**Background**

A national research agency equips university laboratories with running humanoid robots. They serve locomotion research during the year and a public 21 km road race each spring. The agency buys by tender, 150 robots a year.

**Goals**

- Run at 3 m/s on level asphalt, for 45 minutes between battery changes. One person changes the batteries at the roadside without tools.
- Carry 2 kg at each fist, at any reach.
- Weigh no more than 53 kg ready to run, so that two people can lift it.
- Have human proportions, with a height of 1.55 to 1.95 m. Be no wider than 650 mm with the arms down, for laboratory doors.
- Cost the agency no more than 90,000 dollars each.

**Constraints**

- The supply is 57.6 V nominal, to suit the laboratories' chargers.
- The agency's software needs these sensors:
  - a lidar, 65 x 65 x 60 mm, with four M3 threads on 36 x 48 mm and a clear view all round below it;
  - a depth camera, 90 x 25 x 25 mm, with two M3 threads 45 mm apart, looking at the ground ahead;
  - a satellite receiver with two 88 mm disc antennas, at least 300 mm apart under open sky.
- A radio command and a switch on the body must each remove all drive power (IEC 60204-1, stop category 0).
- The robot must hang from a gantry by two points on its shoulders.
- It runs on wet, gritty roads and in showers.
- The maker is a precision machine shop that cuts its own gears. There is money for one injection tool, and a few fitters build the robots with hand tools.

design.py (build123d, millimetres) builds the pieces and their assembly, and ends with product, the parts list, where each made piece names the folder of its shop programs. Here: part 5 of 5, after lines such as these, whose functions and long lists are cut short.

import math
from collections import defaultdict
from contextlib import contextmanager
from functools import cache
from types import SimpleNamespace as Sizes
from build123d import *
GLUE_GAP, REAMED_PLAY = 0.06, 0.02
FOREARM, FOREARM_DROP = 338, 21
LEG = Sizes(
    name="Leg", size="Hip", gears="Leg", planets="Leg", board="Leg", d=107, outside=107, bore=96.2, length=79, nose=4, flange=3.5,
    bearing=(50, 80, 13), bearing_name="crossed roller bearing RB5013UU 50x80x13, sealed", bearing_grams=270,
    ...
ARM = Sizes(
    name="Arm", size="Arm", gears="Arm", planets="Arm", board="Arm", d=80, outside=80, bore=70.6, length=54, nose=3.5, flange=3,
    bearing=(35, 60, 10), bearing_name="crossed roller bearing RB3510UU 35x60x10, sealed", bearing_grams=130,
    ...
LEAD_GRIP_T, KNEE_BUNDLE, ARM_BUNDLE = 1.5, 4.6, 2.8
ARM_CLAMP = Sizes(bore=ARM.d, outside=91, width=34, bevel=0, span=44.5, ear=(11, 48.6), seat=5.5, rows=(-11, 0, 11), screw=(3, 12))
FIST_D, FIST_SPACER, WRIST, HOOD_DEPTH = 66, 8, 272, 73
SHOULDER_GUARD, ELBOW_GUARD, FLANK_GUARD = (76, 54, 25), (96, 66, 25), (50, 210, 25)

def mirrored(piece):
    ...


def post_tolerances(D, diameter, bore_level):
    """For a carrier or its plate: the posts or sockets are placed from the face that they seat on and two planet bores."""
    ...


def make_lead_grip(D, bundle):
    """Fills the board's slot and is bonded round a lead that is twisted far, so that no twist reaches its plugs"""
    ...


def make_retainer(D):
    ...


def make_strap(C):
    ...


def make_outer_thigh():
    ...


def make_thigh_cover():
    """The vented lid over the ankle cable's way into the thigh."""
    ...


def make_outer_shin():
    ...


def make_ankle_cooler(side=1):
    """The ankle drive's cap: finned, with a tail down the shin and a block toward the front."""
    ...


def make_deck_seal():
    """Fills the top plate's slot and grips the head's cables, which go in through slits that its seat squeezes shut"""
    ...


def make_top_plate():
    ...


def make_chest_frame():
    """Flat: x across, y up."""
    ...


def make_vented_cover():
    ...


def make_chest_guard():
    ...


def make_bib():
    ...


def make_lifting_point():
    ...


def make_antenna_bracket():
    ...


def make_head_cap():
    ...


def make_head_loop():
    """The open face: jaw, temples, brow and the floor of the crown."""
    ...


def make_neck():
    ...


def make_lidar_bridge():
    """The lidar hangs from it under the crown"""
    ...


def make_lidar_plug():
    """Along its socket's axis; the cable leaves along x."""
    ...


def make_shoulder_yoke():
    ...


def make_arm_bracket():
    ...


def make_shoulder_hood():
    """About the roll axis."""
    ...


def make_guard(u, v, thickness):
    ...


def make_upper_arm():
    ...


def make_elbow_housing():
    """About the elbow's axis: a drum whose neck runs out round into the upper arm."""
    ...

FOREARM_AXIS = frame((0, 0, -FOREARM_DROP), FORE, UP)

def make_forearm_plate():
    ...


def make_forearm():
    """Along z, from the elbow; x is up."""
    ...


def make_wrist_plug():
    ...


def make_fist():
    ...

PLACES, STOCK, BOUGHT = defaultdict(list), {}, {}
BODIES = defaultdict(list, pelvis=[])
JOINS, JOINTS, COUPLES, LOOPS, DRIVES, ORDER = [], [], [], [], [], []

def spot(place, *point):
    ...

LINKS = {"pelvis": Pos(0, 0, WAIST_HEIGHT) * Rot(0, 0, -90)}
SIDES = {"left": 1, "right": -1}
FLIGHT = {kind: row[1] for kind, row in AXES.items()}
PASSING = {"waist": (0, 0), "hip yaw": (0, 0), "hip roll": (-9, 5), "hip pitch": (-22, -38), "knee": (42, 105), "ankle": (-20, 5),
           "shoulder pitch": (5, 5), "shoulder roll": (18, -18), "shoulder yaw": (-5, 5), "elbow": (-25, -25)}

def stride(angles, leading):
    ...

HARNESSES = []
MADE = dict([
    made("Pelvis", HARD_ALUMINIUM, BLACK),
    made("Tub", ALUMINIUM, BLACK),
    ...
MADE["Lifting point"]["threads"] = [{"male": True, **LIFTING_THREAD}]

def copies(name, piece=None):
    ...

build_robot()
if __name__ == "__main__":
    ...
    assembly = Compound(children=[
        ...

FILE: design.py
        *copies("Right ankle cooler", make_ankle_cooler(-1)),  # Right ankle cooler
        *copies("Right outer shin", mirrored(make_outer_shin())),  # Right outer shin

        *copies("Right outer thigh", mirrored(make_outer_thigh())),  # Right outer thigh
        *copies("Right thigh cover", mirrored(make_thigh_cover())),  # Right thigh cover
        *copies("Top plate", make_top_plate()),  # Top plate
        *copies("Deck seal", make_deck_seal()),  # Deck seal
        *copies("Lifting point", make_lifting_point()),  # Lifting point
        *copies("Washer M8"),  # Washer M8
        *copies("Lock nut M8"),  # Lock nut M8
        *copies("Inertial unit"),  # Inertial unit
        *copies("Satellite receiver"),  # Satellite receiver
        *copies("Antenna"),  # Antenna
        *copies("Antenna bracket", make_antenna_bracket()),  # Antenna bracket
        *copies("Cap screw M4x14"),  # Cap screw M4x14
        *copies("Head loop", make_head_loop()),  # Head loop
        *copies("Depth camera"),  # Depth camera
        *copies("Lidar"),  # Lidar
        *copies("Lidar plug", make_lidar_plug()),  # Lidar plug
        *copies("Lidar bridge", make_lidar_bridge()),  # Lidar bridge
        *copies("Tapping screw 2.9x13"),  # Tapping screw 2.9x13
        *copies("Head cap", make_head_cap()),  # Head cap
        *copies("Neck", make_neck()),  # Neck
        *copies("Countersunk screw M4x16"),  # Countersunk screw M4x16
        *copies("Isolator"),  # Isolator
        *copies("Chest frame", make_chest_frame()),  # Chest frame
        *copies("Button screw M3x10"),  # Button screw M3x10
        *copies("Stop receiver"),  # Stop receiver
        *copies("Cap screw M3x6"),  # Cap screw M3x6
        *copies("Vented cover", make_vented_cover()),  # Vented cover
        *copies("Button screw M3x6"),  # Button screw M3x6
        *copies("Back frame", make_chest_frame()),  # Back frame
        *copies("Fan"),  # Fan
        *copies("Chest guard", make_chest_guard()),  # Chest guard
        *copies("Bib", make_bib()),  # Bib
        *copies("Flank guard", make_guard(*FLANK_GUARD)),  # Flank guard
        *copies("Battery"),  # Battery
        *copies("Shoulder yoke", make_shoulder_yoke()),  # Shoulder yoke
        *copies("Cap screw M4x12"),  # Cap screw M4x12
        *copies("Dowel 3x8"),  # Dowel 3x8
        *copies("Arm bearing retainer", make_retainer(ARM)),  # Arm bearing retainer
        *copies("Arm strap", make_strap(ARM_CLAMP)),  # Arm strap
        *copies("Arm bracket", make_arm_bracket()),  # Arm bracket
        *copies("Upper arm", make_upper_arm()),  # Upper arm
        *copies("Left elbow housing", make_elbow_housing()),  # Left elbow housing
        *copies("Left forearm plate", make_forearm_plate()),  # Left forearm plate
        *copies("Left forearm", make_forearm()),  # Left forearm
        *copies("Wrist plug", make_wrist_plug()),  # Wrist plug
        *copies("Fist spacer"),  # Fist spacer
        *copies("Fist", make_fist()),  # Fist
        *copies("Button screw M6x20"),  # Button screw M6x20
        *copies("Elbow guard", make_guard(*ELBOW_GUARD)),  # Elbow guard
        *copies("Left shoulder hood", make_shoulder_hood()),  # Left shoulder hood
        *copies("Shoulder guard", make_guard(*SHOULDER_GUARD)),  # Shoulder guard
        *copies("Right elbow housing", mirrored(make_elbow_housing())),  # Right elbow housing
        *copies("Right forearm plate", mirrored(make_forearm_plate())),  # Right forearm plate
        *copies("Right forearm", mirrored(make_forearm())),  # Right forearm
        *copies("Right shoulder hood", mirrored(make_shoulder_hood())),  # Right shoulder hood
        *copies("Tie mount"),  # Tie mount
        *copies("Grommet 10"),  # Grommet 10
        *copies("Grommet 7.8"),  # Grommet 7.8
        *copies("Grommet 20"),  # Grommet 20
        *copies("Grommet 13"),  # Grommet 13
        *copies("Grommet 24"),  # Grommet 24
        *copies("Leg lead grip", make_lead_grip(LEG, KNEE_BUNDLE)),  # Leg lead grip
        *copies("Arm lead grip", make_lead_grip(ARM, ARM_BUNDLE)),  # Arm lead grip
    ])

    product = {
        "name": "Unitree H1 humanoid robot, road-race build",
        "yearly": 150,
        "pieces": {**MADE, **BOUGHT},
        "bodies": BODIES,
        "joins": JOINS,
        "joints": JOINTS,
        "loops": LOOPS,
        "couples": COUPLES,
        "drives": DRIVES,
        "balances": True,
        "tools": [{"on": f"Fist-{k}", "at": spot(LINKS[f"{which} forearm"] * FOREARM_AXIS, 0, 0, FOREARM - FIST_D / 2), "payload_kg": 2}
                  for k, which in enumerate(SIDES, 1)],
        "harnesses": HARNESSES,
        "order": ORDER,
        "tolerances": {"Arm carrier": post_tolerances(ARM, ARM.post_d, sum(ARM.carrier_z) / 2),
                       "Arm carrier plate": post_tolerances(ARM, ARM.post_d + REAMED_PLAY, sum(ARM.plate_z) / 2)},
        "show": 2 * [stride(PASSING, "left"), stride(FLIGHT, "right"), stride(PASSING, "right"), stride(FLIGHT, "left")],
        "spec": {"grams": 53000, "volts": 57.6},
    }
